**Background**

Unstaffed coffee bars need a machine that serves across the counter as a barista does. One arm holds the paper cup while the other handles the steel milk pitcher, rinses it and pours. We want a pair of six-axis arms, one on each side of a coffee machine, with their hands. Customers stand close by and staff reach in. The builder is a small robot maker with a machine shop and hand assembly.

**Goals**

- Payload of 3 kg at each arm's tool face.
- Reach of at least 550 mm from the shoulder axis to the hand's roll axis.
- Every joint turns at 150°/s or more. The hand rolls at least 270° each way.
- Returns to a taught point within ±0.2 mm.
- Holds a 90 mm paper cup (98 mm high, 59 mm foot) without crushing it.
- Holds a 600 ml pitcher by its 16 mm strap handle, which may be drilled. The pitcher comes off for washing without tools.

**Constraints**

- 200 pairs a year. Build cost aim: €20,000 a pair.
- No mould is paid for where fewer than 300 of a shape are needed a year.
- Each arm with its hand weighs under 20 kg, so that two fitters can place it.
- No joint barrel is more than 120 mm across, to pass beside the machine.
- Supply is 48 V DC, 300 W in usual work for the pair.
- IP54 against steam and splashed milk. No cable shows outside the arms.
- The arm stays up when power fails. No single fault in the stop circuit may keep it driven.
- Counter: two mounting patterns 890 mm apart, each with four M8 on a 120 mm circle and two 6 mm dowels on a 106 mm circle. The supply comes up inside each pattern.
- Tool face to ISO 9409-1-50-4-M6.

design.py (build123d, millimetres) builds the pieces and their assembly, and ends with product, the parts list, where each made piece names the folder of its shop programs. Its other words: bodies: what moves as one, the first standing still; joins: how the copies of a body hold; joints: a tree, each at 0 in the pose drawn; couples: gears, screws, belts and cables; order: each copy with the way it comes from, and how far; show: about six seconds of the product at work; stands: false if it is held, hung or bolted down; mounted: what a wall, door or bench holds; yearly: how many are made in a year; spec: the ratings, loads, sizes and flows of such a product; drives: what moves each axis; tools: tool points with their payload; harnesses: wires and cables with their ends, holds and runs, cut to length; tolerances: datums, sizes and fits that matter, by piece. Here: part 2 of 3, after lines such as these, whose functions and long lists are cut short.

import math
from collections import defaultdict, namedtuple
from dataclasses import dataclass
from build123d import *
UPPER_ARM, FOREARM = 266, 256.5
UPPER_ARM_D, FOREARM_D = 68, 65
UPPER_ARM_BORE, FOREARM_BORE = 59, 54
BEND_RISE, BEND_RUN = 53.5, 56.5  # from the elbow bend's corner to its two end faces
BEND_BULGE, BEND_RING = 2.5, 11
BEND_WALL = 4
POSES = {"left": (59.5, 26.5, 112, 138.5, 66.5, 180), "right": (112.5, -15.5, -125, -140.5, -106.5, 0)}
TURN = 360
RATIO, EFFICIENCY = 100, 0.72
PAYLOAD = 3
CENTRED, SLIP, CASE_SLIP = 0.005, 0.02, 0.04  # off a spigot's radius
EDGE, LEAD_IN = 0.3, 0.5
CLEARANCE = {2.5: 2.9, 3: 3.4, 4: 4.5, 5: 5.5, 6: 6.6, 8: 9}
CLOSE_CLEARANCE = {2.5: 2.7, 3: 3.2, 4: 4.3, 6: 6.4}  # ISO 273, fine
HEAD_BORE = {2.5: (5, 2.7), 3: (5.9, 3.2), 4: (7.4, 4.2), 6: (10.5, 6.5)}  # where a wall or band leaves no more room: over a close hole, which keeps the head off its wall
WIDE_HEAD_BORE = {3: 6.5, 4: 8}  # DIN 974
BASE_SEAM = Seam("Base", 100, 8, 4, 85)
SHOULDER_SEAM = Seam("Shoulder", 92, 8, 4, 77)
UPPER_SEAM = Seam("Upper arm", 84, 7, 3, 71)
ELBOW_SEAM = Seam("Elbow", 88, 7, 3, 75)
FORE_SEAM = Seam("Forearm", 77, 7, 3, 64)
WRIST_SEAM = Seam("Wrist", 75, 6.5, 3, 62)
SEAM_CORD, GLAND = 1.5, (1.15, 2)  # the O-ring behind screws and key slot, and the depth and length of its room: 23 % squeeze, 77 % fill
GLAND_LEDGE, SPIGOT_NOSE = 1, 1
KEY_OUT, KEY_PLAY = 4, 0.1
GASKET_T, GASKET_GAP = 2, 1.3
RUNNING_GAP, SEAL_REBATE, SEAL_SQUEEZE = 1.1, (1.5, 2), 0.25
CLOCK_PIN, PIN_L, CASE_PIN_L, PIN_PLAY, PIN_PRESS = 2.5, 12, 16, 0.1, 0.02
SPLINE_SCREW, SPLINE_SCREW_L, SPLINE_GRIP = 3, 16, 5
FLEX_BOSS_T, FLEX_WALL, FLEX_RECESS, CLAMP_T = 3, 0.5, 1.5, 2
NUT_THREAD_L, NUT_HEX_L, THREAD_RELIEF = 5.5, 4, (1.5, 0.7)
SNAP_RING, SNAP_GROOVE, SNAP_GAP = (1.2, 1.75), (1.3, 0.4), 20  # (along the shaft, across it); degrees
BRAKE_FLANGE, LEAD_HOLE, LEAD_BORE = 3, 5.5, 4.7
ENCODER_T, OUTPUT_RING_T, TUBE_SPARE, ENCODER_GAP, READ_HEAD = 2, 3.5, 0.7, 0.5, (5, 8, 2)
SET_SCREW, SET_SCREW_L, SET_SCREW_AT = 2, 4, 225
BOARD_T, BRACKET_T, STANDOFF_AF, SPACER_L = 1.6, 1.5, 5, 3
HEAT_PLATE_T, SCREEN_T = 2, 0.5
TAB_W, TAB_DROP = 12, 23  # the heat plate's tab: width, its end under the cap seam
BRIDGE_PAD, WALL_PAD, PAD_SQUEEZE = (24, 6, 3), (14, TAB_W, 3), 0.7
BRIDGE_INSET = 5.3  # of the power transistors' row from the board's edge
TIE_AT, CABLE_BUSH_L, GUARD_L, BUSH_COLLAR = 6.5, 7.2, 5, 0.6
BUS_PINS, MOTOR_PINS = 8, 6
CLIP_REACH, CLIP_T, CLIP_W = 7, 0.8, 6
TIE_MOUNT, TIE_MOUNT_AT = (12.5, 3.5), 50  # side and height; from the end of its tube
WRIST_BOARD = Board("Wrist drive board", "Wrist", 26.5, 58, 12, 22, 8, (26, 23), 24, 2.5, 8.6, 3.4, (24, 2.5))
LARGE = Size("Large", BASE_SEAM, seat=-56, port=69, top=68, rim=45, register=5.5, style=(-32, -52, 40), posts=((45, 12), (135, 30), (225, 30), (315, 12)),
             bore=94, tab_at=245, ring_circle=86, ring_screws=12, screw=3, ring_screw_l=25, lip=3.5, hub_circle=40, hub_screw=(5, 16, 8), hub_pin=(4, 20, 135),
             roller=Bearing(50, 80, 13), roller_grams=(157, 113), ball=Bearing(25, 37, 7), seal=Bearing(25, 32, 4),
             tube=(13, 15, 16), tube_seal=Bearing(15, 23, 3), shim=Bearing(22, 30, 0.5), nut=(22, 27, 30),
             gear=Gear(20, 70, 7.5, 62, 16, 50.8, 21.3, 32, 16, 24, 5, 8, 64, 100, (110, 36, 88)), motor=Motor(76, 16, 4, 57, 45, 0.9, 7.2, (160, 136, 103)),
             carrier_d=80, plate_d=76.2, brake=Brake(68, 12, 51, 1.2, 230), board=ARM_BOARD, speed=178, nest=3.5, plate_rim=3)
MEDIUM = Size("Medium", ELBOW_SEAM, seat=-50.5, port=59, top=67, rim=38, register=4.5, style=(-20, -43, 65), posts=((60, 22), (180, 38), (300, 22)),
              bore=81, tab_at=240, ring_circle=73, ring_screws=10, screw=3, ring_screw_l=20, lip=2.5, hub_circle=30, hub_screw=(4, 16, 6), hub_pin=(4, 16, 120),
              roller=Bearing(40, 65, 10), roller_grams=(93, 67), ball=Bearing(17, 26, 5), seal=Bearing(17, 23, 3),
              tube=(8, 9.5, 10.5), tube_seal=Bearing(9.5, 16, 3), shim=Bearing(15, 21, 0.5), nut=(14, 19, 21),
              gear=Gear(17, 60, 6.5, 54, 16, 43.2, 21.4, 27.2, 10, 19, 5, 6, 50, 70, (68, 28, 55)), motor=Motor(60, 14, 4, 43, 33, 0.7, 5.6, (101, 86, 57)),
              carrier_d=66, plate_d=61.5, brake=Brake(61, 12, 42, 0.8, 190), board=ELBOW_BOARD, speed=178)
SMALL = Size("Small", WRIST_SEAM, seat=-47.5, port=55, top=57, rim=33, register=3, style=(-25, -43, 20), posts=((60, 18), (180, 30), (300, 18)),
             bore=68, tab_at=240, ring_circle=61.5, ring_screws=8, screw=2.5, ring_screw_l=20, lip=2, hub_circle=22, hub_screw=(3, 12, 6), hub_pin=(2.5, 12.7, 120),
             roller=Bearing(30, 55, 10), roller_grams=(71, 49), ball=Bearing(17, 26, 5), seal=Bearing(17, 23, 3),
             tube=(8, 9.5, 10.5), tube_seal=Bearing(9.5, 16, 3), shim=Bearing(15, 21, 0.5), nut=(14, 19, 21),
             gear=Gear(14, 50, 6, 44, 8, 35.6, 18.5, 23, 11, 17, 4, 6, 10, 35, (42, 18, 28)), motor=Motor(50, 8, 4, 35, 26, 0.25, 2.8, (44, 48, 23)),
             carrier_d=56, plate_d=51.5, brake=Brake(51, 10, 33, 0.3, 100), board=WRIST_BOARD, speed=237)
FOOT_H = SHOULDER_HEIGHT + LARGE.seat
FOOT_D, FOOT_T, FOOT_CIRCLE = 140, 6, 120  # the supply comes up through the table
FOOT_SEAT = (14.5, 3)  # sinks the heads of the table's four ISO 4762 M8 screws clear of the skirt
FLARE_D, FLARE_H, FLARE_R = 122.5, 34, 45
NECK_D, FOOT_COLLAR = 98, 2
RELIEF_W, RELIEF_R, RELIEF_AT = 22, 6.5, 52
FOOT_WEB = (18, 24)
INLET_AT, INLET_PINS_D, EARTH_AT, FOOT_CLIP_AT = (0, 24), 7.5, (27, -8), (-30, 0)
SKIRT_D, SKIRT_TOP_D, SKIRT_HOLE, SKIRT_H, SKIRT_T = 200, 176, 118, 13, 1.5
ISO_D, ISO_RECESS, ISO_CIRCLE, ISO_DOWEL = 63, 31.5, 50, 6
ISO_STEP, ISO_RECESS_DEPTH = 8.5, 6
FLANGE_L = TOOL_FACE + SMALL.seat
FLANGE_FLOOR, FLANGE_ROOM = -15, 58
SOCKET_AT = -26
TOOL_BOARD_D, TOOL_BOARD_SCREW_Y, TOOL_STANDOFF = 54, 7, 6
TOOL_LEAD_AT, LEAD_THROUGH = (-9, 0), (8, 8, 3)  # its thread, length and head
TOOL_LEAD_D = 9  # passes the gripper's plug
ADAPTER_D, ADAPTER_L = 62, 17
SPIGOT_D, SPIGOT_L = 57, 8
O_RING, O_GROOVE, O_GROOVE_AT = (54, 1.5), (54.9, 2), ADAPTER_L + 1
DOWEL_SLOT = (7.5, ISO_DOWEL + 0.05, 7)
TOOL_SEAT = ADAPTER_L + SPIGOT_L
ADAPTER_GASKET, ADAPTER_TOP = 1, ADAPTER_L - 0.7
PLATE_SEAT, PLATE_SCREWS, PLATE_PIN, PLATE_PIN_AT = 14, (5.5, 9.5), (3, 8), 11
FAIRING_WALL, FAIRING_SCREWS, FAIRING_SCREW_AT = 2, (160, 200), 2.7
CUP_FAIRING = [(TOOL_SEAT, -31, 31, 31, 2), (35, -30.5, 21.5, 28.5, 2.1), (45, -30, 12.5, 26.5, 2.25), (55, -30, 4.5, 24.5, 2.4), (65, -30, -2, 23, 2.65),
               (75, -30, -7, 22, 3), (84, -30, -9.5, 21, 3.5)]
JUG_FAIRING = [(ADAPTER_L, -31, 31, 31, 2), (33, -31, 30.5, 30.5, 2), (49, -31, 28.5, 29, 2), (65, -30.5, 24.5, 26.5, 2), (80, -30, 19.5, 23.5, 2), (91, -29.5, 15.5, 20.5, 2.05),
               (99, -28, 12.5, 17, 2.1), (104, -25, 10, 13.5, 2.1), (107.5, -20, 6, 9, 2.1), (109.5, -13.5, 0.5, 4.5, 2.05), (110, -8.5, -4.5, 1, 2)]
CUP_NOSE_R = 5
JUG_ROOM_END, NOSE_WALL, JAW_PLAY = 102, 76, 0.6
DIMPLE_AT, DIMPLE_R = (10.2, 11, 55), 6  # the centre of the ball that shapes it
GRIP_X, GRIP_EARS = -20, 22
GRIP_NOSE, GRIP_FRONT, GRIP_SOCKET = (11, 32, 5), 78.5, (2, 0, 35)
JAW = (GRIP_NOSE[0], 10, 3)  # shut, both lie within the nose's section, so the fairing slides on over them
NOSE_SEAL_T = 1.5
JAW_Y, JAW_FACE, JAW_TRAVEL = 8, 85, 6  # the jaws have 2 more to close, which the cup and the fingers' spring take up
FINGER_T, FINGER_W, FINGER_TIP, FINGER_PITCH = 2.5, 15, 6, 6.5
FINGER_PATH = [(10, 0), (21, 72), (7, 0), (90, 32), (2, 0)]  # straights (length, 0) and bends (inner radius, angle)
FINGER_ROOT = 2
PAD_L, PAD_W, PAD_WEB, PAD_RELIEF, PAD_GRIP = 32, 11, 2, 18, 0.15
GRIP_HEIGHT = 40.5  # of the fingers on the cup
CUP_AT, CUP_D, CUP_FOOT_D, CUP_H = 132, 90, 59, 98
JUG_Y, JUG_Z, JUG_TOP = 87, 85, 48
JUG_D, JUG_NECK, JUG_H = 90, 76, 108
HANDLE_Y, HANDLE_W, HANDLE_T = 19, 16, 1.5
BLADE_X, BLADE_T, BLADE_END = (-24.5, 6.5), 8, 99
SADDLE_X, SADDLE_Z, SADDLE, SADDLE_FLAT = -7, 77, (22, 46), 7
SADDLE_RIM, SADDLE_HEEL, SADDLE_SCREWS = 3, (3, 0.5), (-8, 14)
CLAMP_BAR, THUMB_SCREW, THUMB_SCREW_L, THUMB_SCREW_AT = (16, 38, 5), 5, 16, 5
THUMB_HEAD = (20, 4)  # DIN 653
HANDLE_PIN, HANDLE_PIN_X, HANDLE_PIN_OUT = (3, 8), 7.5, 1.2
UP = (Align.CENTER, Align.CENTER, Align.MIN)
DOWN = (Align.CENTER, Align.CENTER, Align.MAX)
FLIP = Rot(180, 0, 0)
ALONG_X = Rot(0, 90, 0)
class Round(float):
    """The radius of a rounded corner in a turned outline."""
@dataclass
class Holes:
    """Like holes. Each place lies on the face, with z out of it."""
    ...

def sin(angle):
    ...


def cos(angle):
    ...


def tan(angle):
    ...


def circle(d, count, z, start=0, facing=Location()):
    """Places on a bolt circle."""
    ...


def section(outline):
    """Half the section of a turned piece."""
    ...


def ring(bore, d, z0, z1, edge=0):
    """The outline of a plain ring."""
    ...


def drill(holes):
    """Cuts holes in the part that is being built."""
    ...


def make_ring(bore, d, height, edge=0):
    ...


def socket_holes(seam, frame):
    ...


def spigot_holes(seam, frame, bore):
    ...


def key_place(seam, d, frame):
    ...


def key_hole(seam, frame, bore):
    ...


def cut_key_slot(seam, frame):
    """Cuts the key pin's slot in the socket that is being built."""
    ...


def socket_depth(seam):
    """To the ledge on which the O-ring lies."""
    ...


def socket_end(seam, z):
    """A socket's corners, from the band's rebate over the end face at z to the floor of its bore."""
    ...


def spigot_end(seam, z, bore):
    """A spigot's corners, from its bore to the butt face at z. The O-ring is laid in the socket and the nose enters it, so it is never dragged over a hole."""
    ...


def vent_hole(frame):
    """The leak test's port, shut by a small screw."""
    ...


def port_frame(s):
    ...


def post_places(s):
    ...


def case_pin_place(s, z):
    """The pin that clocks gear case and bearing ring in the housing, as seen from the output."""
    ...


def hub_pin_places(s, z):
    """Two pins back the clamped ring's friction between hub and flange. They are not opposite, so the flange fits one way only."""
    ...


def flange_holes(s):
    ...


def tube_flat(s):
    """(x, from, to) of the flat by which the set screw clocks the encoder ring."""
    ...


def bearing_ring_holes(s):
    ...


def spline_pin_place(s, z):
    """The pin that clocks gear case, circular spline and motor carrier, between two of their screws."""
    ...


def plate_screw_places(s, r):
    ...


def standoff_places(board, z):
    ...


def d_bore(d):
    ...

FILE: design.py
def make_brake_disc(s):
    """It floats along the shaft's flat."""
    hub, disc = s.ball.bore / 2 + 2, s.brake.disc / 2
    with BuildPart() as part:
        revolve(section([(0, 1.5), (disc, 1.5), (disc, BRAKE_FLANGE - 0.1), (hub, BRAKE_FLANGE - 0.1), (hub, 7), (0, 7)]), Axis.Z)
        extrude(d_bore(s.ball.bore), amount=s.brake.height, mode=Mode.SUBTRACT)
    return part.part


def set_screw_place(r):
    return Pos(r, 0, OUTPUT_RING_T / 2) * ALONG_X


def make_output_encoder_ring(s):
    """A close sliding fit on the ground tube. It is let down on a feeler foil over its head, which sets the air gap, and locked there by the set screw."""
    r = s.board.rings[1] / 2
    with BuildPart() as part:
        revolve(section(ring(s.tube[1] + SLIP, 2 * r, 0, OUTPUT_RING_T, EDGE)), Axis.Z)
        drill([Holes([set_screw_place(r)], SET_SCREW, r - s.tube[0] / 2)])
    return part.part


def make_encoder_shim(s):
    """Sets the motor encoder's air gap within 0.05: it is chosen, from 0.1 to 1 thick, by the depth from the board's spacers to the shaft's shoulder."""
    return make_ring(*s.shim)


def read_head_radii(board):
    """Each head lies wholly over the face of its own ring."""
    return [(d - READ_HEAD[0]) / 2 - EDGE for d in board.rings]


def make_snap_ring(shaft):
    groove = shaft - 2 * SNAP_GROOVE[1]
    with BuildPart() as part:
        revolve(section(ring(groove, groove + 2 * SNAP_RING[1], 0, SNAP_RING[0])), Axis.Z, 360 - SNAP_GAP)
    return part.part


def make_bush(bore, d, collar, length):
    """Its collar stands on z = 0, and its sleeve points to -z."""
    low = BUSH_COLLAR - length
    with BuildPart() as part:
        revolve(section([(bore / 2, low), (d / 2, low, 0.15), (d / 2, 0), (collar / 2, 0), (collar / 2, BUSH_COLLAR), (bore / 2, BUSH_COLLAR, Round(0.5))]), Axis.Z)
    return part.part


def make_block(sizes):
    with BuildPart() as part:
        Box(*sizes, align=UP)
    return part.part


def make_cable_clip(board):
    loop = board.bus / 2 + CLIP_T
    with BuildPart() as part:
        with BuildSketch(Plane.YZ):
            with Locations((-3, 0)):
                Rectangle(CLIP_REACH + 3, 2 * CLIP_T, align=Align.MIN)
            with Locations((CLIP_REACH, loop)):
                Circle(loop)
                Circle(board.bus / 2, mode=Mode.SUBTRACT)
        extrude(amount=CLIP_W / 2, both=True)
        drill([Holes([Pos(0, 0, 2 * CLIP_T)], CLEARANCE[2.5], 2 * CLIP_T + 0.3)])
    return part.part


def make_tie_mount():
    """Its tape stands on z = 0; the cable runs along x."""
    side, height = TIE_MOUNT
    with BuildPart() as part:
        Box(side, side / 2, 1.2, align=UP)
        Box(6, 3, height, align=UP)
        with Locations((0, 0, 1.2)):
            Box(3.4, 3, 1.4, align=UP, mode=Mode.SUBTRACT)
    return part.part


# Standard parts: (head diameter, head height, key)
HEADS = {"ISO4762": {2.5: (4.5, 2.5, 2), 3: (5.5, 3, 2.5), 4: (7, 4, 3), 5: (8.5, 5, 4), 6: (10, 6, 5)},
         "ISO7380": {2.5: (4.7, 1.3, 1.5), 3: (5.7, 1.65, 2)},
         "ISO10642": {2.5: (5.6, 1.55, 1.5)}}
STUD, BRAKE_STUD = 6, 8


def make_screw(standard, m, length):
    d, h, key = HEADS[standard][m]
    head = {"ISO4762": [(m / 2, 0), (d / 2, 0), (d / 2, h, h / 10), (0, h)],
            "ISO7380": [(m / 2, 0), (d / 2, 0), (d / 2, h, Round(0.85 * h)), (0, h)],
            "ISO10642": [(m / 2, -h), (d / 2, 0), (0, 0)]}[standard]
    with BuildPart() as part:
        revolve(section([(0, -length), (m / 2, -length, m / 10), *head]), Axis.Z)
        with BuildSketch(Plane.XY.offset(head[-1][1])):
            RegularPolygon(key / 2, 6, major_radius=False)
        extrude(amount=-0.6 * h, mode=Mode.SUBTRACT)
    return part.part


def make_thumb_screw():
    r, h = THUMB_HEAD[0] / 2, THUMB_HEAD[1]
    with BuildPart() as part:
        revolve(section([(0, -THUMB_SCREW_L), (THUMB_SCREW / 2, -THUMB_SCREW_L, LEAD_IN), (THUMB_SCREW / 2, 0), (r, 0, 0.4), (r, h, 0.4), (0, h)]), Axis.Z)
        with PolarLocations(r + 0.3, 30):
            Cylinder(0.6, h, align=UP, mode=Mode.SUBTRACT)
    return part.part


def make_o_ring(bore, cord):
    with BuildPart() as part:
        revolve(section(ring(bore, bore + 2 * cord, -cord / 2, cord / 2, 0.3 * cord)), Axis.Z)
    return part.part


def make_standoff(length, flats, stud=STUD):
    with BuildPart() as part:
        with BuildSketch():
            RegularPolygon(flats / 2, 6, major_radius=False, rotation=30)
        extrude(amount=length)
        Cylinder(1.5, stud, align=DOWN)
        drill([Holes([Pos(0, 0, length)], 3, min(length - 0.5, 8))])
    return part.part


def make_dowel(d, length):
    with BuildPart() as part:
        revolve(section([(0, 0), (d / 2, 0, d / 10), (d / 2, length, d / 10), (0, length)]), Axis.Z)
    return part.part


def make_set_screw():
    with BuildPart() as part:
        revolve(section([(0, -SET_SCREW_L), (SET_SCREW / 2, -SET_SCREW_L, 0.25), (SET_SCREW / 2, 0), (0, 0)]), Axis.Z)
        with BuildSketch():
            RegularPolygon(0.45, 6, major_radius=False)
        extrude(amount=-1.5, mode=Mode.SUBTRACT)
    return part.part


# Foot, skirt and links

def foot_outline():
    low, high = FOOT_WEB
    room, collar = BASE_SEAM.spigot / 2 - GLAND_LEDGE, FOOT_H - BASE_SEAM.band - FOOT_COLLAR
    return [(0, low), (46, low, Round(3)), (46, 0, LEAD_IN), (FOOT_D / 2, 0, LEAD_IN), (FOOT_D / 2, FOOT_T, LEAD_IN), (FLARE_D / 2, FOOT_T), (NECK_D / 2, FLARE_H, Round(FLARE_R)),
            (NECK_D / 2, collar - FOOT_COLLAR), (BASE_SEAM.d / 2, collar), *socket_end(BASE_SEAM, FOOT_H)[:-1], (room, high, Round(3)), (0, high)]


def foot_holes():
    low, high = FOOT_WEB
    return [Holes(circle(FOOT_CIRCLE, 4, FOOT_T, 45), CLEARANCE[8], FOOT_T + 0.3, bore=FOOT_SEAT), Holes(circle(106, 2, 0, 0, FLIP), 6, 7, "ream", blind=True),
            *[Holes([Pos(*at, low) * FLIP], m, high - low + 0.3, "tap") for at, m in ((INLET_AT, 16), (EARTH_AT, 3), (FOOT_CLIP_AT, 2.5))],
            socket_holes(BASE_SEAM, Pos(0, 0, FOOT_H))]


def make_foot():
    with BuildPart() as part:
        revolve(section(foot_outline()), Axis.Z)
        with BuildSketch(Plane.XY.offset(FOOT_T)):
            with PolarLocations(RELIEF_AT + RELIEF_W, 4, 45):
                RectangleRounded(2 * RELIEF_W, RELIEF_W, RELIEF_R)
        extrude(amount=FLARE_H, mode=Mode.SUBTRACT)
        cut_key_slot(BASE_SEAM, Pos(0, 0, FOOT_H))
        drill(foot_holes())
    return part.part


SKIRT_SLOPE = math.degrees(math.atan2(SKIRT_H - 1, (SKIRT_D - SKIRT_TOP_D) / 2))


def skirt_inside():
    """The underside, from the hole to the rim on the table."""
    knee, under = SKIRT_TOP_D / 2 - SKIRT_T * tan(SKIRT_SLOPE / 2), SKIRT_H - SKIRT_T
    return [(SKIRT_HOLE / 2, under), (knee, under), (knee + under / tan(SKIRT_SLOPE), 0)]


def make_skirt():
    rim = skirt_inside()[-1][0]
    with BuildPart() as part:
        revolve(section([*skirt_inside(), (rim + SKIRT_T * sin(SKIRT_SLOPE), SKIRT_T * cos(SKIRT_SLOPE)), (SKIRT_TOP_D / 2, SKIRT_H, Round(SKIRT_T)), (SKIRT_HOLE / 2, SKIRT_H)]), Axis.Z)
    return part.part


def make_base_connector():
    with BuildPart() as part:
        with BuildSketch():
            RegularPolygon(10.5, 6, major_radius=False)
        extrude(amount=-3)
        Cylinder(8, 7, align=UP)
        Cylinder(8, 15, align=DOWN)
        with Locations((0, 0, -6)):
            Cylinder(6.5, 9, align=DOWN, mode=Mode.SUBTRACT)
            with PolarLocations(INLET_PINS_D / 2, BUS_PINS + 1):
                Cylinder(0.75, 7, align=DOWN)
    return part.part


# A link: its tube, at each end (seam, length of the land, length of the flare), the angle between its two key pins, and the blend from flare to tube
Link = namedtuple("Link", "length d bore root tip twist blend")
UPPER_LINK = Link(UPPER_ARM - LARGE.port - MEDIUM.port, UPPER_ARM_D, UPPER_ARM_BORE, (SHOULDER_SEAM, 2.5, 9), (UPPER_SEAM, 2, 8), 0, 6)
FORE_LINK = Link(FOREARM - BEND_RUN - SMALL.port, FOREARM_D, FOREARM_BORE, (FORE_SEAM, 2.5, 8), (WRIST_SEAM, 2, 5), 180, 1)


def link_outline(link):
    def end(seam, land, flare):
        return [*spigot_end(seam, 0, link.bore), (seam.d / 2, land), (link.d / 2, land + flare, Round(link.blend))]
    return end(*link.root) + [(r, link.length - z, *edge) for r, z, *edge in reversed(end(*link.tip))]


def link_ends(link):
    return [(link.root[0], Location()), (link.tip[0], Pos(0, 0, link.length) * Rot(0, 0, link.twist) * FLIP)]


def link_holes(link):
    return [holes(seam, frame, link.bore) for seam, frame in link_ends(link) for holes in (spigot_holes, key_hole)]


def make_link(link):
    with BuildPart() as part:
        revolve(section(link_outline(link)), Axis.Z)
        drill(link_holes(link))
    return part.part


BEND_ENDS = [(ELBOW_SEAM, Pos(0, 0, BEND_RISE)), (FORE_SEAM, Pos(BEND_RUN, 0, 0) * ALONG_X)]


def bend_body(hollow=False):
    """Circles fanned about the inside of the corner, narrowing toward the forearm; hollow gives the room in them."""
    pivot = Vector(BEND_RUN - FORE_SEAM.band, 0, BEND_RISE - ELBOW_SEAM.band)
    with BuildPart() as part:
        for angle in range(0, 91, 15):
            share, swell = sin(angle) ** 2, sin(2 * angle) ** 2
            middle, r = pivot.X + (pivot.Z - pivot.X) * share, (ELBOW_SEAM.d + (FORE_SEAM.d - ELBOW_SEAM.d) * share) / 2
            near, far = middle - r, middle + r + BEND_BULGE * swell
            if hollow:
                near, far = near + BEND_WALL + 1, far - BEND_WALL
            out = Vector(-cos(angle), 0, -sin(angle))
            with BuildSketch(Plane(pivot + out * (near + far) / 2, x_dir=-out, z_dir=(sin(angle), 0, -cos(angle)))):
                Circle((far - near) / 2)
        loft()
    return part.part


def bend_holes():
    return [socket_holes(seam, frame) for seam, frame in BEND_ENDS]


def make_elbow_bend():
    with BuildPart() as part:
        add(bend_body())
        add(bend_body(hollow=True), mode=Mode.SUBTRACT)
        for seam, frame in BEND_ENDS:
            revolve(frame * section([(seam.d / 2 - 2.5, -BEND_RING), (seam.d / 2 - 2.5, -seam.band), *socket_end(seam, 0)[1:-1], (seam.spigot / 2 - GLAND_LEDGE, -BEND_RING)]), frame.z_axis)
            cut_key_slot(seam, frame)
        drill(bend_holes())
    return part.part


# Tool flange and tools

def tool_flange_outline():
    socket = [(r, -z, *edge) for r, z, *edge in reversed(socket_end(WRIST_SEAM, FLANGE_L))]
    return [(0, FLANGE_FLOOR), (FLANGE_ROOM / 2, FLANGE_FLOOR), (FLANGE_ROOM / 2, socket[0][1]), *socket, (WRIST_SEAM.d / 2, -ISO_STEP, 1), (ISO_D / 2, -ISO_STEP),
            (ISO_D / 2, 0, LEAD_IN), (ISO_RECESS / 2, 0, LEAD_IN), (ISO_RECESS / 2, -ISO_RECESS_DEPTH), (0, -ISO_RECESS_DEPTH)]


# The tool board carries a wrist joint's cable bracket, shifted so that its two feet share the board's screws
TOOL_BRACKET = Pos(0, TOOL_BOARD_SCREW_Y - WRIST_BOARD.screw_r * sin(45), 0)


def tool_board_places(z):
    return [TOOL_BRACKET * p for p in standoff_places(WRIST_BOARD, z)[:2]]


TOOL_SEAM, TOOL_ROOM = Pos(0, 0, -FLANGE_L) * FLIP, Pos(0, 0, FLANGE_FLOOR) * FLIP
TOOL_SOCKET = Pos(WRIST_SEAM.d / 2, 0, SOCKET_AT) * ALONG_X


def tool_flange_holes():
    return [Holes(circle(ISO_CIRCLE, 4, 0, 45), 6, 9.5, "tap", blind=True), Holes(circle(ISO_CIRCLE, 1, 0), ISO_DOWEL, 6, "ream", blind=True),
            Holes([Pos(*TOOL_LEAD_AT, -ISO_RECESS_DEPTH)], LEAD_THROUGH[0], -FLANGE_FLOOR - ISO_RECESS_DEPTH + 0.3, "tap"),
            Holes([TOOL_ROOM * p for p in tool_board_places(0)], 3, 7, "tap", blind=True),
            socket_holes(WRIST_SEAM, TOOL_SEAM), vent_hole(TOOL_SEAM), Holes([TOOL_SOCKET], 8, 9.2, "tap", bore=(12, 1))]


def make_tool_flange():
    with BuildPart() as part:
        revolve(section(tool_flange_outline()), Axis.Z)
        cut_key_slot(WRIST_SEAM, TOOL_SEAM)
        drill(tool_flange_holes())
    return part.part


def make_tool_board():
    with BuildPart() as part:
        Cylinder(TOOL_BOARD_D / 2, BOARD_T, align=UP)
        drill([Holes(tool_board_places(BOARD_T), CLOSE_CLEARANCE[3], BOARD_T + 0.3), Holes([Pos(*TOOL_LEAD_AT, BOARD_T)], LEAD_HOLE, BOARD_T + 0.3)])
    return part.part


def make_tool_socket():
    with BuildPart() as part:
        with BuildSketch():
            RegularPolygon(5, 6, major_radius=False)
        extrude(amount=3)
        Cylinder(4, 8, align=DOWN)
        Cylinder(4, 9, align=UP)
        drill([Holes(circle(4, 7, 9) + [Pos(0, 0, 9)], 0.7, 4)])
    return part.part


def make_flange_plug():
    """Shuts the flange's floor from inside, on its captive O-ring. On the cup arm the gripper's four leads are potted in it."""
    d, length, head = LEAD_THROUGH
    with BuildPart() as part:
        with BuildSketch():
            RegularPolygon(5, 6, major_radius=False)
        extrude(amount=head)
        Cylinder(d / 2, length, align=DOWN)
    return part.part


def make_socket_cap():
    with BuildPart() as part:
        revolve(section([(4, 3), (6, 3, EDGE), (6, 11, 0.8), (0, 11), (0, 9.2), (4, 9.2)]), Axis.Z)
    return part.part


def adapter_outline():
    pilot = ISO_RECESS / 2 - SLIP
    return [(0, -4), (pilot, -4, LEAD_IN), (pilot, 0), (ADAPTER_D / 2, 0, LEAD_IN), (ADAPTER_D / 2, ADAPTER_TOP, 0.2),
            (ISO_RECESS / 2, ADAPTER_TOP, EDGE), (ISO_RECESS / 2, PLATE_SEAT), (0, PLATE_SEAT)]


def tool_plate_outline():
    pilot = ISO_RECESS / 2 - SLIP
    return [(0, PLATE_SEAT), (pilot, PLATE_SEAT, LEAD_IN), (pilot, ADAPTER_L), (SPIGOT_D / 2, ADAPTER_L, 0.2), (SPIGOT_D / 2, TOOL_SEAT, LEAD_IN), (0, TOOL_SEAT)]

def fairing_screw_places(d):
    return [Rot(0, 0, angle) * Pos(d / 2, 0, TOOL_SEAT - FAIRING_SCREW_AT) * ALONG_X for angle in FAIRING_SCREWS]


ADAPTER_GRIP = 8  # under the heads of its four screws
BLADE_SCREWS, BLADE_GRIP = (-20.5, 2.5), 3.7


def tool_plate_screw_places(z):
    return [Pos(u * PLATE_SCREWS[0], v * PLATE_SCREWS[1], z) for u in (-1, 1) for v in (-1, 1)]


def adapter_holes():
    return [Holes(circle(ISO_CIRCLE, 4, ADAPTER_TOP, 45), CLOSE_CLEARANCE[6], ADAPTER_TOP + 0.3, bore=(HEAD_BORE[6][0], ADAPTER_TOP - ADAPTER_GRIP)),
            Holes([Pos(*TOOL_LEAD_AT, PLATE_SEAT)], TOOL_LEAD_D, PLATE_SEAT + 4.3), Holes(tool_plate_screw_places(PLATE_SEAT), 4, 10.5, "tap", blind=True),
            Holes([Pos(PLATE_PIN_AT, 0, PLATE_SEAT)], PLATE_PIN[0], PLATE_PIN[1] / 2, "ream", blind=True)]


def tool_plate_holes():
    rim, middle, blade_seat = SPIGOT_L + 0.3, TOOL_SEAT - PLATE_SEAT + 0.3, TOOL_SEAT - BLADE_GRIP - PLATE_SEAT
    return [Holes(tool_plate_screw_places(TOOL_SEAT), CLEARANCE[4], middle, bore=(WIDE_HEAD_BORE[4], HEAD_BORE[4][1])), Holes(circle(2 * GRIP_EARS, 2, TOOL_SEAT, 90), 4, rim, "tap"),
            Holes([Pos(*TOOL_LEAD_AT, TOOL_SEAT)], TOOL_LEAD_D, middle), Holes([Pos(PLATE_PIN_AT, 0, TOOL_SEAT)], PLATE_PIN[0] + SLIP, middle, "ream"),
            Holes([Pos(x, 0, PLATE_SEAT) * FLIP for x in BLADE_SCREWS], CLEARANCE[4], middle, bore=(WIDE_HEAD_BORE[4], blade_seat)),
            Holes([Rot(0, 0, turn) * p for turn in (0, 180) for p in fairing_screw_places(SPIGOT_D)], 2.5, 7, "tap", blind=True)]


def make_adapter():
    with BuildPart() as part:
        revolve(section(adapter_outline()), Axis.Z)
        for more, depth, taper in ((0, DOWEL_SLOT[2], 0), (2 * LEAD_IN, 2 * LEAD_IN, 45)):  # the pilot centres the adapter, so the dowel gets a slot and only clocks it
            with BuildSketch(Pos(ISO_CIRCLE / 2, 0, 0)):
                SlotOverall(DOWEL_SLOT[0] + more, DOWEL_SLOT[1] + more)
            extrude(amount=depth, taper=taper, mode=Mode.SUBTRACT)
        drill(adapter_holes())
    return part.part


def make_tool_plate():
    """Carries the tool and the fairing's O-ring. Its boss seats in the adapter, and its rim presses the gasket down over the adapter's screw pockets."""
    with BuildPart() as part:
        revolve(section(tool_plate_outline()), Axis.Z)
        revolve(section(ring(O_GROOVE[0], ADAPTER_D, O_GROOVE_AT, O_GROOVE_AT + O_GROOVE[1])), Axis.Z, mode=Mode.SUBTRACT)
        drill(tool_plate_holes())
    return part.part


def make_adapter_gasket():
    return make_ring(ISO_RECESS + 0.5, ADAPTER_D, ADAPTER_GASKET)


def fairing_body(rows, wall=0):
    """Each section is four conic arcs; at a fullness of 2 they make a true circle."""
    with BuildPart() as part:
        for z, low, high, half, full in rows:
            middle, a, b, bulge = (low + high) / 2, (high - low) / 2 - wall, half - wall, 2 * 0.5 ** (1 / full) - 1
            with BuildSketch(Plane.XY.offset(z)):
                with BuildLine():
                    for u, v in ((1, 1), (-1, 1), (-1, -1), (1, -1)):
                        Bezier(*[(middle + u * a, 0), (middle + u * a, v * b), (middle, v * b)][::u * v], weights=[1, bulge / (1 - bulge), 1])
                make_face()
        loft()
    return part.part


def fairing_room(rows, end):
    """The hollow of a fairing: the bore that goes over the tool plate, and the room before it, up to end."""
    bore = SPIGOT_D / 2 + 0.15
    with BuildPart() as part:
        add(fairing_body([row for row in rows if row[3] > 4 * FAIRING_WALL], FAIRING_WALL))
        split(bisect_by=Plane.XY.offset(end), keep=Keep.BOTTOM)
        split(bisect_by=Plane.XY.offset(TOOL_SEAT))
        revolve(section([(0, ADAPTER_L), (bore + EDGE, ADAPTER_L), (bore, ADAPTER_L + EDGE), (bore, TOOL_SEAT), (0, TOOL_SEAT)]), Axis.Z)
    return part.part


def fairing_holes():
    return [Holes(fairing_screw_places(ADAPTER_D), CLEARANCE[2.5], 3, sink=5.9)]


def nose_sketch(z, more=0):
    """The section of the gripper drive's nose, grown by more."""
    width, length, corner = GRIP_NOSE
    with BuildSketch(Pos(GRIP_X, 0, z)) as sketch:
        RectangleRounded(width + 2 * more, length + 2 * more, corner + more)
    return sketch.sketch


def make_gripper_fairing():
    """A short collar, a sharp shoulder, and a cone that falls to a round nose. The nose hoods the jaws, which slide in its slot."""
    x, y, z = DIMPLE_AT
    dimples = [(x, y, z), (x, -y, z)]
    with BuildPart() as room:
        add(fairing_room(CUP_FAIRING, NOSE_WALL))
        with Locations(*dimples):
            Sphere(DIMPLE_R + FAIRING_WALL, mode=Mode.SUBTRACT)
    with BuildPart() as part:
        add(fairing_body(CUP_FAIRING))
        fillet(part.faces().sort_by(Axis.Z)[-1].edges(), CUP_NOSE_R)
        with Locations((0, 0, ADAPTER_L)):
            Cylinder(ADAPTER_D / 2 + 0.2, SPIGOT_L, align=UP)
        add(room.part, mode=Mode.SUBTRACT)
        extrude(nose_sketch(NOSE_WALL, 0.4), amount=GRIP_FRONT + JAW_PLAY - NOSE_WALL, mode=Mode.SUBTRACT)
        with BuildSketch(Pos(GRIP_X, 0, GRIP_FRONT - JAW_PLAY)):
            RectangleRounded(JAW[0] + 2 * JAW_PLAY, JAW[1] + 2 * (JAW_Y - 1 + JAW_TRAVEL + JAW_PLAY), JAW[2] + JAW_PLAY)
        extrude(amount=JAW_FACE - NOSE_WALL, mode=Mode.SUBTRACT)
        with Locations(*dimples):
            Sphere(DIMPLE_R, mode=Mode.SUBTRACT)
        drill(fairing_holes())
    return part.part


def make_nose_seal():
    with BuildPart() as part:
        extrude(nose_sketch(0, 1.6), amount=NOSE_SEAL_T)
        extrude(nose_sketch(0, -SEAL_SQUEEZE), amount=NOSE_SEAL_T, mode=Mode.SUBTRACT)
    return part.part


def make_gripper_drive():
    with BuildPart() as part:
        with BuildSketch(Plane.XY.offset(TOOL_SEAT)):
            SlotCenterToCenter(2 * GRIP_EARS, 9, rotation=90)
        extrude(amount=3)
        with BuildSketch(Plane.XY.offset(TOOL_SEAT)):
            with Locations((GRIP_SOCKET[0], 0)):
                RectangleRounded(25, 30, 4, align=(Align.MAX, Align.CENTER))
        extrude(amount=20)
        extrude(nose_sketch(TOOL_SEAT + 20), amount=GRIP_FRONT - TOOL_SEAT - 20)
        with Locations(Pos(GRIP_SOCKET) * ALONG_X):  # JST GH socket
            Box(4.4, 6.6, 4, align=DOWN, mode=Mode.SUBTRACT)
        drill([Holes(circle(2 * GRIP_EARS, 2, TOOL_SEAT + 3, 90), CLEARANCE[4], 3.3)])
    return part.part


def finger_screw_places(z):
    return [Pos(x * FINGER_PITCH / 2, JAW_Y - 1, z) for x in (-1, 1)]


def make_gripper_jaw():
    with BuildPart() as part:
        with BuildSketch(Pos(0, JAW_Y - 1, 0)):
            RectangleRounded(*JAW)
        extrude(amount=GRIP_FRONT - JAW_FACE)
        drill([Holes(finger_screw_places(0), 3, 6.5)])
    return part.part


def finger_strip(start, heading, path, thickness):
    """The side view of a strip whose inner face follows path."""
    inner, pieces = Vector(start), []
    for size, angle in path:
        inward = Vector(-sin(heading), cos(heading))
        if angle:
            centre = inner + inward * size
            ways = [Vector(sin(heading + angle * k / 2), -cos(heading + angle * k / 2)) for k in range(3)]
            pieces.append([[centre + way * (size + t) for way in ways] for t in (0, thickness)])
        else:
            pieces.append([[inner - inward * t, inner - inward * t + Vector(cos(heading), sin(heading)) * size] for t in (0, thickness)])
        inner, heading = pieces[-1][0][-1], heading + angle
    with BuildSketch(Plane.YZ) as sketch:
        with BuildLine():
            for points in (side for piece in pieces for side in piece):
                ThreePointArc(*points) if len(points) == 3 else Line(*points)
            Line(pieces[0][0][0], pieces[0][1][0])
            Line(pieces[-1][0][-1], pieces[-1][1][-1])
        make_face()
    return sketch.sketch, [piece[0][-1] for piece in pieces]


def make_finger():
    side, ends = finger_strip((FINGER_ROOT, FINGER_T), 0, FINGER_PATH, FINGER_T)
    with BuildPart() as part:
        extrude(side, amount=FINGER_W / 2, both=True)
        with BuildSketch(Pos(0, ends[-1].X, ends[-1].Y) * Rot(sum(angle for _, angle in FINGER_PATH), 0, 0)):
            Rectangle(FINGER_W + 2, 2 * FINGER_TIP)
            RectangleRounded(FINGER_W, 4 * FINGER_TIP, FINGER_TIP, align=(Align.CENTER, Align.MAX), mode=Mode.SUBTRACT)
        extrude(amount=2 * FINGER_T, both=True, mode=Mode.SUBTRACT)
        drill([Holes(finger_screw_places(FINGER_T), CLEARANCE[3], FINGER_T + 0.3)])
    return part.part


def long_bend():
    """From the centre of a finger's long bend to the cup's axis, in the finger's side view."""
    start, heading, radius = finger_strip((FINGER_ROOT, FINGER_T), 0, FINGER_PATH, FINGER_T)[1][2], FINGER_PATH[1][1], FINGER_PATH[3][0]
    return Vector(0, CUP_AT - JAW_FACE) - start - Vector(-sin(heading), cos(heading)) * radius


def pad_place(up):
    """A pad's frame on its finger: z up the cup's axis, x toward the middle of the pad."""
    return Plane((0, 0, CUP_AT - JAW_FACE), x_dir=(0, long_bend().X, long_bend().Y), z_dir=(up, 0, 0)).location


def make_finger_pad():
    """Two lobes that follow the cup's cone, so that it is held at four places and can't swivel."""
    radius, back = FINGER_PATH[3][0], long_bend().length
    slope = (CUP_D / 2 - 3 - CUP_FOOT_D / 2) / (CUP_H - 3)
    cup = CUP_FOOT_D / 2 + slope * GRIP_HEIGHT - PAD_GRIP
    with BuildPart() as part:
        with BuildSketch():
            Rectangle(radius, PAD_L, align=(Align.MIN, Align.CENTER))
            with Locations((-back, 0)):
                Circle(radius, mode=Mode.INTERSECT)
            RectangleRounded(2 * (radius - back - PAD_WEB), PAD_RELIEF, 1.5, mode=Mode.SUBTRACT)
        extrude(amount=PAD_W / 2, both=True)
        Cone(cup - slope * PAD_W, cup + slope * PAD_W, 2 * PAD_W, mode=Mode.SUBTRACT)
    return part.part


def make_cup():
    foot, top = CUP_FOOT_D / 2, CUP_D / 2 - 3
    with BuildPart() as part:
        revolve(section([(0, 5), (foot - 0.2, 5), (foot - 0.9, 0), (foot, 0), (top, CUP_H - 3), (CUP_D / 2, CUP_H - 3, Round(1.4)), (CUP_D / 2, CUP_H, Round(1.4)),
                         (top - 0.2, CUP_H, Round(1)), (foot + 0.2, 5.6), (0, 5.6)]), Axis.Z)
    return part.part


def clamp_place(y):
    """The saddle's frame: z toward the pitcher, y back toward the wrist."""
    return Pos(SADDLE_X, y, SADDLE_Z) * Rot(-90, 0, 0)


def saddle_screw_places(z):
    return [Pos(0, y, z) for y in SADDLE_SCREWS]


def blade_holes():
    return [Holes([clamp_place(0) * p for p in saddle_screw_places(BLADE_T / 2)], 4, BLADE_T + 0.3, "tap"),
            Holes([Pos(x, 0, TOOL_SEAT) * FLIP for x in BLADE_SCREWS], 4, 10, "tap", blind=True)]


def make_blade():
    with BuildPart() as part:
        with Locations((sum(BLADE_X) / 2, 0, TOOL_SEAT)):
            Box(BLADE_X[1] - BLADE_X[0], BLADE_T, BLADE_END - TOOL_SEAT, align=UP)
        drill(blade_holes())
    return part.part


SADDLE_T, SADDLE_STEP = HANDLE_Y + HANDLE_T - BLADE_T / 2, SADDLE_FLAT + GASKET_GAP - BLADE_T / 2
SADDLE_FOOT = (SADDLE[0] - 2 * SADDLE_RIM, SADDLE[1] - 2 * SADDLE_RIM, 2)
GROOVE_AT, GROOVE_W = SADDLE_Z - JUG_Z, HANDLE_W + 0.2
CLAMP_AT = (SADDLE[1] - CLAMP_BAR[1]) / 2
SADDLE_HOLES = [Holes(saddle_screw_places(SADDLE_T), CLEARANCE[4], SADDLE_T + 0.3, bore=(WIDE_HEAD_BORE[4], 7.5)),
                Holes([Pos(0, THUMB_SCREW_AT, SADDLE_T)], THUMB_SCREW, 12.5, "tap", blind=True),
                Holes([Pos(HANDLE_PIN_X, GROOVE_AT, SADDLE_T)], HANDLE_PIN[0], HANDLE_T + HANDLE_PIN[1] - HANDLE_PIN_OUT, "ream", blind=True)]
CLAMP_HOLES = [Holes([Pos(0, THUMB_SCREW_AT - CLAMP_AT, CLAMP_BAR[2])], CLEARANCE[THUMB_SCREW], CLAMP_BAR[2] + 0.3)]


def make_handle_saddle():
    """A groove and a pin place the pitcher's handle; the clamp's tail bears on the heel."""
    heel, rise = SADDLE_HEEL
    with BuildPart() as part:
        with BuildSketch():
            RectangleRounded(*SADDLE_FOOT)
        extrude(amount=SADDLE_STEP)
        with BuildSketch(Plane.XY.offset(SADDLE_STEP)):
            RectangleRounded(*SADDLE, SADDLE_RIM)
        extrude(amount=SADDLE_T - SADDLE_STEP)
        for y, length, depth in ((-heel, SADDLE[1], rise), (GROOVE_AT, GROOVE_W, HANDLE_T)):
            with Locations((0, y, SADDLE_T)):
                Box(SADDLE[0], length, depth, align=DOWN, mode=Mode.SUBTRACT)
        drill(SADDLE_HOLES)
    return part.part


def make_saddle_gasket():
    with BuildPart() as part:
        with BuildSketch():
            RectangleRounded(*SADDLE, SADDLE_RIM)
            RectangleRounded(*SADDLE_FOOT, mode=Mode.SUBTRACT)
        extrude(amount=GASKET_T)
    return part.part


def make_handle_clamp():
    """A strap clamp. Three turns of the thumb screw lift it, and the pitcher comes off its pin and out toward the nose."""
    with BuildPart() as part:
        with BuildSketch():
            RectangleRounded(*CLAMP_BAR[:2], SADDLE_RIM)
        extrude(amount=CLAMP_BAR[2])
        drill(CLAMP_HOLES)
    return part.part


def make_pitcher_fairing():
    """Round in the flank, domed at the nose, and notched for the saddle; the notch's floor lies against the blade."""
    notch, corner = SADDLE_Z - SADDLE[1] / 2 - 1, (Align.CENTER, Align.MIN, Align.MIN)
    with BuildPart() as room:
        add(fairing_room(JUG_FAIRING, JUG_ROOM_END))
        with Locations((0, BLADE_T / 2 + 0.2, notch - FAIRING_WALL)):
            Box(ADAPTER_D, ADAPTER_D, BLADE_END, align=corner, mode=Mode.SUBTRACT)
    with BuildPart() as part:
        add(fairing_body(JUG_FAIRING))
        add(room.part, mode=Mode.SUBTRACT)
        drill(fairing_holes())
        with Locations((0, SADDLE_FLAT, notch)):
            Box(ADAPTER_D, ADAPTER_D, BLADE_END, align=corner, mode=Mode.SUBTRACT)
        with BuildSketch(clamp_place(0)):  # the saddle's window
            RectangleRounded(*[size + 0.6 for size in SADDLE_FOOT])
        extrude(amount=SADDLE_FLAT, mode=Mode.SUBTRACT)
    return part.part


def make_pitcher():
    """Standing on z = 0, with its spout toward +y and its strap handle, which is pierced for the saddle's pin, toward -y."""
    r, neck, wall, handle = JUG_D / 2, JUG_NECK / 2, 0.8, HANDLE_Y - JUG_Y
    with BuildPart() as part:
        with BuildSketch(Plane.YZ):
            with BuildLine():
                FilletPolyline((3 - r, 22), (handle + HANDLE_T / 2, 22), (handle + HANDLE_T / 2, JUG_H - 14), (3 - neck, JUG_H - 14), radius=7)
            trace(line_width=HANDLE_T)
        extrude(amount=HANDLE_W / 2, both=True)
        for t, mode in ((0, Mode.ADD), (wall, Mode.SUBTRACT)):
            revolve(section([(0, t), (r - t, t, Round(8 - t)), (r - t, 35, Round(100)), (neck - t, JUG_H), (0, JUG_H)]), Axis.Z, mode=mode)
            for z, y in ((JUG_H - 45, neck - 12), (JUG_H, neck + 2)):
                with BuildSketch(Pos(0, y, z)):
                    Circle(11 - t)
            loft(mode=mode)
        drill([Holes([Pos(0, handle, JUG_TOP - SADDLE_X - HANDLE_PIN_X) * Rot(90, 0, 0)], HANDLE_PIN[0] + PIN_PLAY, HANDLE_T + 0.3)])
    return part.part


# Where each copy stands, on which body, and at which step it goes in

PLACES, BODIES, JOINS = defaultdict(list), defaultdict(list), []
AXES, COUPLES, DRIVES, TOOLS, HARNESSES, MOUNTED = [], [], [], [], [], []
Joint = namedtuple("Joint", "name size port frame output housing board bracket clip windings brake")


def at(frame, *point):
    return [round(v, 4) for v in (frame * Pos(*point)).position]


def way(frame, *direction):
    return [round(v, 6) for v in ((frame * Pos(*direction)).position - frame.position).normalized()]


def stand(piece, place, body):
    PLACES[piece].append(place)
    BODIES[body].append(name := f"{piece}-{len(PLACES[piece])}")
    return name


class Bench:
    """The steps of one sub-assembly. A piece comes in along its own z: from above (1) or from below (-1)."""

    def __init__(self, name=None):
        self.name, self.steps = name, []

    def together(self, copies, place, side=1, travel=60):
        self.steps.append({"put": copies, "from": way(place, 0, 0, side), "travel": travel} if self.steps else {"put": copies})
        return copies

    def put(self, piece, place, body, side=1, travel=60, join=None):
        name, = self.together([stand(piece, place, body)], place, side, travel)
        if join:
            JOINS.append([name, *join])
        return name

    def screws(self, piece, places, body, travel=30):
        return self.together([stand(piece, place, body) for place in places], places[0], 1, travel)

    def radial(self, piece, places, body, depth):
        return [self.put(piece, place * Pos(0, 0, -depth), body, travel=16) for place in places]

    def key_pin(self, seam, frame, spigot, body):
        length = 2 * seam.screw + 2
        self.put(f"Key pin {seam.screw}x{length}", key_place(seam, seam.spigot, frame) * Pos(0, 0, KEY_OUT - length), body, travel=16, join=(spigot, "press"))

    def o_ring(self, seam, frame, body):
        self.put(f"{seam.name} O-ring", frame * Pos(0, 0, SEAM_CORD / 2 - socket_depth(seam)), body, travel=15)

    def pin(self, d, place, body, into, length=PIN_L):
        """Pressed in from above, until its middle stands at place."""
        self.put(f"Hardened pin {d}x{length}", place * Pos(0, 0, -length / 2), body, travel=16, join=(into, "press"))

    def bearing(self, name, place, outer, inner, side):
        return self.together([stand(f"{name} outer ring", place, outer), stand(f"{name} inner ring", place, inner)], place, side, 30)

    def fit(self, group, place, side=1, travel=110):
        self.steps += [{"group": group.name, "steps": group.steps}, {"put": [f"@{group.name}"], "from": way(place, 0, 0, side), "travel": travel}]


def build_joint(name, s, port, housing_piece, frame, output, case, out):
    """One joint, up to its open cap. The housing stands on the body case, the output on the body out."""
    size, rotor = s.name, f"{name} rotor"
    fixed, turning = lambda z: frame * Pos(0, 0, z), lambda z: output * Pos(0, 0, z)
    balls = f"Ball bearing {s.ball.bore}"

    spindle = Bench(f"{name} shaft")
    shaft = spindle.put(f"{size} motor shaft", frame, rotor)
    magnets = spindle.put(f"{size} rotor", fixed(s.stack0), rotor, -1, join=(shaft, "glue"))
    JOINS.append([spindle.bearing(balls, fixed(s.ball0), case, rotor, -1)[1], shaft, "press"])
    plate_set = Bench(f"{name} rear plate")
    plate_set.put(f"{size} rear plate", frame, case)
    plate_set.put("Lead bush", frame * Pos(0, -s.lead_r, s.plate0) * FLIP, case)
    spindle.fit(plate_set, frame, travel=40)
    JOINS.append([spindle.bearing(balls, fixed(s.rear0), case, rotor, 1)[1], shaft, "press"])
    spindle.put(f"Snap ring {s.ball.bore}", fixed(s.plate1), rotor, travel=25)

    hub_set = Bench(f"{name} output")
    hub = hub_set.put(f"{size} output hub", output, out)
    for place in hub_pin_places(s, s.hub0):
        hub_set.pin(s.hub_pin[0], output * place, out, hub)
    tube = hub_set.put(f"{size} output tube", frame * Rot(0, 0, SET_SCREW_AT), out, join=(hub, "press"))
    flexspline = hub_set.put(f"{size} flexspline", output, out, travel=100)
    hub_set.put(f"{size} clamp ring", turning(s.cup0 + FLEX_BOSS_T), out, travel=100)
    hub_set.screws(f"Cap screw M{s.gear.boss_screw}x12", [output * p for p in circle(s.gear.boss_circle, s.gear.boss_screws, s.cup0 + FLEX_BOSS_T + CLAMP_T)], out)
    hub_set.bearing(f"{size} roller bearing", fixed(s.roller0), case, out, -1)
    hub_set.put(f"{size} bearing ring", frame, case, -1)

    cartridge = Bench(f"{name} cartridge")
    carrier = cartridge.put(f"{size} motor carrier", frame, case)
    cartridge.put(f"Shaft seal {s.seal.bore}", fixed(s.seal0), case, join=(carrier, "press"))
    cartridge.put(f"Wave washer {s.ball.d}", fixed(s.seal1), case)
    stator, windings = cartridge.together([stand(f"{size} {part}", fixed(s.stack0), case) for part in ("stator", "windings")], frame)
    JOINS.append([stator, carrier, "glue"])
    cartridge.fit(spindle, frame, travel=60)
    plate_screws = [frame * p for p in plate_screw_places(s, s.carrier_r)]
    clip_place = None if s is MEDIUM else plate_screws.pop(0)  # the elbow's bus is tied in the upper arm instead
    cartridge.radial("Countersunk screw M2.5x8", plate_screws, case, 0.15)
    generator = cartridge.put(f"{size} wave generator", frame, rotor, -1)
    nut_set = Bench(f"{name} nut")
    nut = nut_set.put(f"Generator nut M{s.nut[0]}", fixed(s.spline0), rotor)
    nut_set.put(f"Shaft seal {s.tube_seal.bore}", fixed(s.spline0 - NUT_THREAD_L - s.tube_seal.width), rotor, -1, join=(nut, "press"))
    cartridge.fit(nut_set, frame, -1, 20)
    spline_set, case_set = Bench(f"{name} spline"), Bench(f"{name} gear case")
    spline_set.pin(CLOCK_PIN, frame * spline_pin_place(s, (s.spline0 + s.spline1) / 2), case, spline_set.put(f"{size} circular spline", frame, case))
    case_set.pin(CLOCK_PIN, frame * case_pin_place(s, (s.case0 + s.shoulder) / 2), case, case_set.put(f"{size} gear case", frame, case), CASE_PIN_L)
    case_set.fit(spline_set, frame, travel=20)
    cartridge.fit(case_set, frame, -1, 40)
    cartridge.screws(f"Cap screw M{SPLINE_SCREW}x{SPLINE_SCREW_L}", [frame * p for p in circle(s.gear.circle, s.gear.screws, s.spline_head, 0, FLIP)], case, 40)
    brake, _ = cartridge.together([stand(f"{size} brake", fixed(s.plate1), case), stand(f"{size} brake disc", fixed(s.plate1), rotor)], frame)
    cartridge.screws(f"Standoff {s.board.standoff}", [frame * p for p in standoff_places(s.board, s.plate1 + BRAKE_FLANGE)], case)
    cartridge.fit(hub_set, frame, -1)

    joint = Bench(name)
    housing = joint.put(housing_piece, frame, case)
    joint.fit(cartridge, frame, -1, 115)
    joint.screws(f"Cap screw M{s.screw}x{s.ring_screw_l}", [frame * p * Pos(0, 0, -HEAD_BORE[s.screw][1]) for p in bearing_ring_holes(s)[0].places], case)
    joint.put(f"{size} output seal", fixed(s.mouth), case, -1, join=(housing, "press"))
    flange_set = Bench(f"{name} flange")
    flange_set.key_pin(s.seam, turning(s.seat), flange_set.put(f"{size} output flange", output, out), out)
    flange_set.put(f"Cable bush {s.tube[0]}", turning(s.pilot1 - BUSH_COLLAR), out)
    joint.fit(flange_set, frame, -1, 60)
    joint.screws("Cap screw M{}x{}".format(*s.hub_screw), [output * p for p in flange_holes(s)[0].places], out)
    joint.o_ring(port, frame * port_frame(s), case)
    if s is SMALL:
        joint.radial("Button screw M3x6", vent_hole(frame * port_frame(s)).places, case, 1.2)

    cooler = Bench(f"{name} heat plate")
    on_plate = dict(travel=10, join=(cooler.put(f"{size} heat plate", fixed(s.heat0), case), "glue"))
    cooler.put(f"{size} encoder screen", fixed(s.heat0 - SCREEN_T), case, -1, **on_plate)
    cooler.put("Bridge gap pad", frame * Pos(0, BRIDGE_INSET - 0.5 - s.board.half, s.heat1), case, **on_plate)
    cooler.put("Wall gap pad", frame * Rot(0, 0, s.tab_at) * Pos(s.tab_r, 0, s.rim - TAB_DROP + WALL_PAD[0] / 2) * ALONG_X, case, **on_plate)
    for place in standoff_places(s.board, s.heat1):
        cooler.put("Board spacer", frame * place, case, **on_plate)
    joint.fit(cooler, frame, travel=45)
    joint.put(f"Encoder shim {s.shim.bore}", fixed(s.shim0), rotor)
    joint.put(f"{size} motor encoder ring", fixed(s.shaft1 - ENCODER_T), rotor, join=(shaft, "glue"))

    electronics = Bench(f"{name} board")
    board = electronics.put(s.board.piece, fixed(s.board0), case)
    under, over = read_head_radii(s.board)
    for piece, place in (("Motor read head", Pos(-under, 0, s.board0) * FLIP), ("Output read head", Pos(-over, 0, s.board1))):
        electronics.put(piece, frame * place, case, travel=10, join=(board, "solder"))
    electronics.put(f"Tail bush {s.tube[1]}", fixed(s.board0), case, -1, 10, join=(board, "glue"))
    joint.fit(electronics, frame, travel=40)
    bracket = joint.put(f"{s.board.name} cable bracket", fixed(s.board1), case)
    corners = [frame * p for p in standoff_places(s.board, s.board1)]
    joint.screws("Button screw M3x20", [p * Pos(0, 0, s.board.bridge + BRACKET_T) for p in corners[:2]], case)
    joint.screws("Button screw M3x12", corners[2:], case)
    encoder = fixed(s.encoder0) * Rot(0, 0, SET_SCREW_AT)
    joint.put(f"{size} output encoder ring", encoder, out)
    joint.radial("Ring set screw", [encoder * set_screw_place(tube_flat(s)[0])], out, -SET_SCREW_L)
    joint.put(f"Tube guard {s.tube[0]}", turning(s.tube1), out, join=(tube, "glue"))
    joint.together([stand(f"Cap post {length}", frame * p, case) for p, (_, length) in zip(post_places(s), s.posts)], frame)
    clip = None
    if clip_place:  # closed round the bus on the bench, while the driver still reaches it through the open side port
        clip = joint.put(f"{s.board.name} cable clip", clip_place, case, travel=8)
        joint.radial("Button screw M2.5x10", [clip_place], case, -2 * CLIP_T)

    moves_case = s is LARGE
    axis = {"type": "hinge", "at": at(frame, 0, 0, s.roller0), "axis": way(frame, 0, 0, 1)}
    AXES.append({"name": name, "on": out if moves_case else case, "moves": case if moves_case else out, "range": [-TURN, TURN], **axis})
    AXES.append({"name": rotor, "on": case, "moves": rotor, **axis})
    COUPLES.append({"follows": rotor, "drive": name, "ratio": RATIO if moves_case else -RATIO, "between": [generator, flexspline], "unit": True})
    DRIVES.append({"joint": name, "by": [stator, magnets], "rated": s.gear.rated, "peak": s.gear.peak, "speed": s.speed, "brake": True})
    return joint, Joint(name, s, port, frame, output, housing, board, bracket, clip, windings, brake)

def build_hand(side, face, body):
    """The tool flange with its board, and the tool on it. The flange is turned by the roll; the tool stands upright."""
    hand, flange_frame = Bench(f"{side} hand"), face * Rot(0, 0, POSES[side][5])
    flange = hand.put("Tool flange", flange_frame, body)
    socket = hand.put("Tool socket", flange_frame * TOOL_SOCKET * Pos(0, 0, -1), body)
    hand.put("Socket cap", flange_frame * TOOL_SOCKET * Pos(0, 0, -1), body)
    hand.radial("Button screw M3x6", vent_hole(flange_frame * TOOL_SEAM).places, body, 1.2)
    inside = flange_frame * TOOL_ROOM
    through = hand.put("Lead-through" if side == "left" else "Blanking plug", inside * Pos(*TOOL_LEAD_AT, 0), body)
    hand.screws(f"Standoff {TOOL_STANDOFF}", [inside * p for p in tool_board_places(0)], body)
    board = hand.put("Tool board", inside * Pos(0, 0, TOOL_STANDOFF), body)
    top = inside * Pos(0, 0, TOOL_STANDOFF + BOARD_T)
    bracket = hand.put("Wrist cable bracket", top * TOOL_BRACKET, body)
    hand.screws("Button screw M3x16", [top * p for p in tool_board_places(WRIST_BOARD.bridge + BRACKET_T)], body)
    hand.put("Dowel", flange_frame * Pos(ISO_CIRCLE / 2, 0, -6), body, join=(flange, "press"))
    hand.o_ring(WRIST_SEAM, face * TOOL_SEAM, body)
    adapter = Bench(f"{side} adapter")
    collar = adapter.put("Tool adapter", flange_frame, body)
    adapter.put("Key pin {}x{}".format(*PLATE_PIN), flange_frame * Pos(PLATE_PIN_AT, 0, PLATE_SEAT - PLATE_PIN[1] / 2), body, travel=16, join=(collar, "press"))
    hand.fit(adapter, face, travel=20)
    hand.screws("Cap screw M6x16", [face * p for p in circle(ISO_CIRCLE, 4, ADAPTER_GRIP, 45)], body, 40)
    hand.put("Adapter gasket", face * Pos(0, 0, ADAPTER_TOP), body, travel=15)
    tool = Bench(f"{side} tool plate")
    tool.put("Tool plate", flange_frame, body)
    tool.put("Adapter O-ring", face * Pos(0, 0, O_GROOVE_AT + O_GROOVE[1] / 2), body, travel=15)
    if side == "right":
        tool.put("Pitcher blade", face, body)
        tool.screws("Cap screw M4x12", [face * Pos(x, 0, TOOL_SEAT - BLADE_GRIP) * FLIP for x in BLADE_SCREWS], body)
    hand.fit(tool, face, travel=20)
    hand.screws("Cap screw M4x16", [face * p for p in tool_plate_screw_places(TOOL_SEAT - HEAD_BORE[4][1])], body)
    drive = None
    if side == "left":
        fingers = {f"finger {k}": face * Pos(GRIP_X, 0, JAW_FACE) * Rot(0, 0, 180 * k) for k in (1, 2)}
        drive, *jaws = hand.together([stand("Gripper drive", face, body), *[stand("Gripper jaw", place, name) for name, place in fingers.items()]], face)
        hand.screws("Cap screw M4x10", [face * p for p in circle(2 * GRIP_EARS, 2, TOOL_SEAT + 3, 90)], body)
        cover = Bench("gripper fairing")
        fairing = cover.put("Gripper fairing", face, body)
        cover.put("Nose seal", face * Pos(0, 0, NOSE_WALL - NOSE_SEAL_T), body, -1, join=(fairing, "glue"))
        hand.fit(cover, face, travel=100)
    else:
        hand.put("Pitcher fairing", face, body, travel=100)
    hand.radial("Countersunk screw M2.5x8", [face * p for p in fairing_screw_places(ADAPTER_D)], body, 0.15)
    if side == "left":
        for (name, place), jaw, up in zip(fingers.items(), jaws, (-1, 1)):
            padded = Bench(name)
            finger = padded.put("Cup finger", place, name)
            padded.put("Finger pad", place * pad_place(up), name, travel=15, join=(finger, "glue"))
            hand.fit(padded, face, travel=20)
            hand.screws("Button screw M3x8", [place * p for p in finger_screw_places(FINGER_T)], name)
            AXES.append({"name": name, "type": "slide", "on": body, "moves": name, "at": at(place, 0, JAW_Y, -8), "axis": way(place, 0, 1, 0), "range": [0, JAW_TRAVEL]})
            DRIVES.append({"joint": name, "by": [drive, jaw], "rated": 15, "peak": 20, "speed": 40, "brake": True})
        stand("Paper cup", Pos(*at(face, 0, 0, CUP_AT)[:2], 0), body)
    else:
        seat, strap = face * clamp_place(HANDLE_Y), face * clamp_place(HANDLE_Y + HANDLE_T)
        hand.put("Saddle gasket", face * clamp_place(SADDLE_FLAT), body)
        saddle = hand.put("Handle saddle", face * clamp_place(BLADE_T / 2), body)
        hand.screws("Saddle screw", [strap * p for p in saddle_screw_places(-SADDLE_HOLES[0].bore[1])], body)
        hand.put("Handle pin", seat * Pos(HANDLE_PIN_X, GROOVE_AT, HANDLE_PIN_OUT - HANDLE_PIN[1]), body, join=(saddle, "press"))
        hand.together([stand("Milk pitcher", face * Pos(JUG_TOP, JUG_Y, JUG_Z) * Rot(0, -90, 0), body)], seat, travel=30)
        clamp = Bench("handle clamp")
        clamp.put("Handle clamp", strap * Pos(0, CLAMP_AT, 0), body)
        clamp.put("Thumb screw", strap * Pos(0, THUMB_SCREW_AT, CLAMP_BAR[2]), body)
        path = [[round(mm * v, 4) for v in way(frame, 0, 0, 1)] for frame, mm in ((seat, THUMB_SCREW_L - CLAMP_BAR[2] + 0.5), (face, 60))]
        hand.steps += [{"group": clamp.name, "steps": clamp.steps}, {"put": [f"@{clamp.name}"], "path": path}]
    TOOLS.append({"on": flange, "at": at(face, 0, 0, 0), "payload_kg": PAYLOAD})
    return hand, (flange_frame, board, bracket, socket, through, drive)
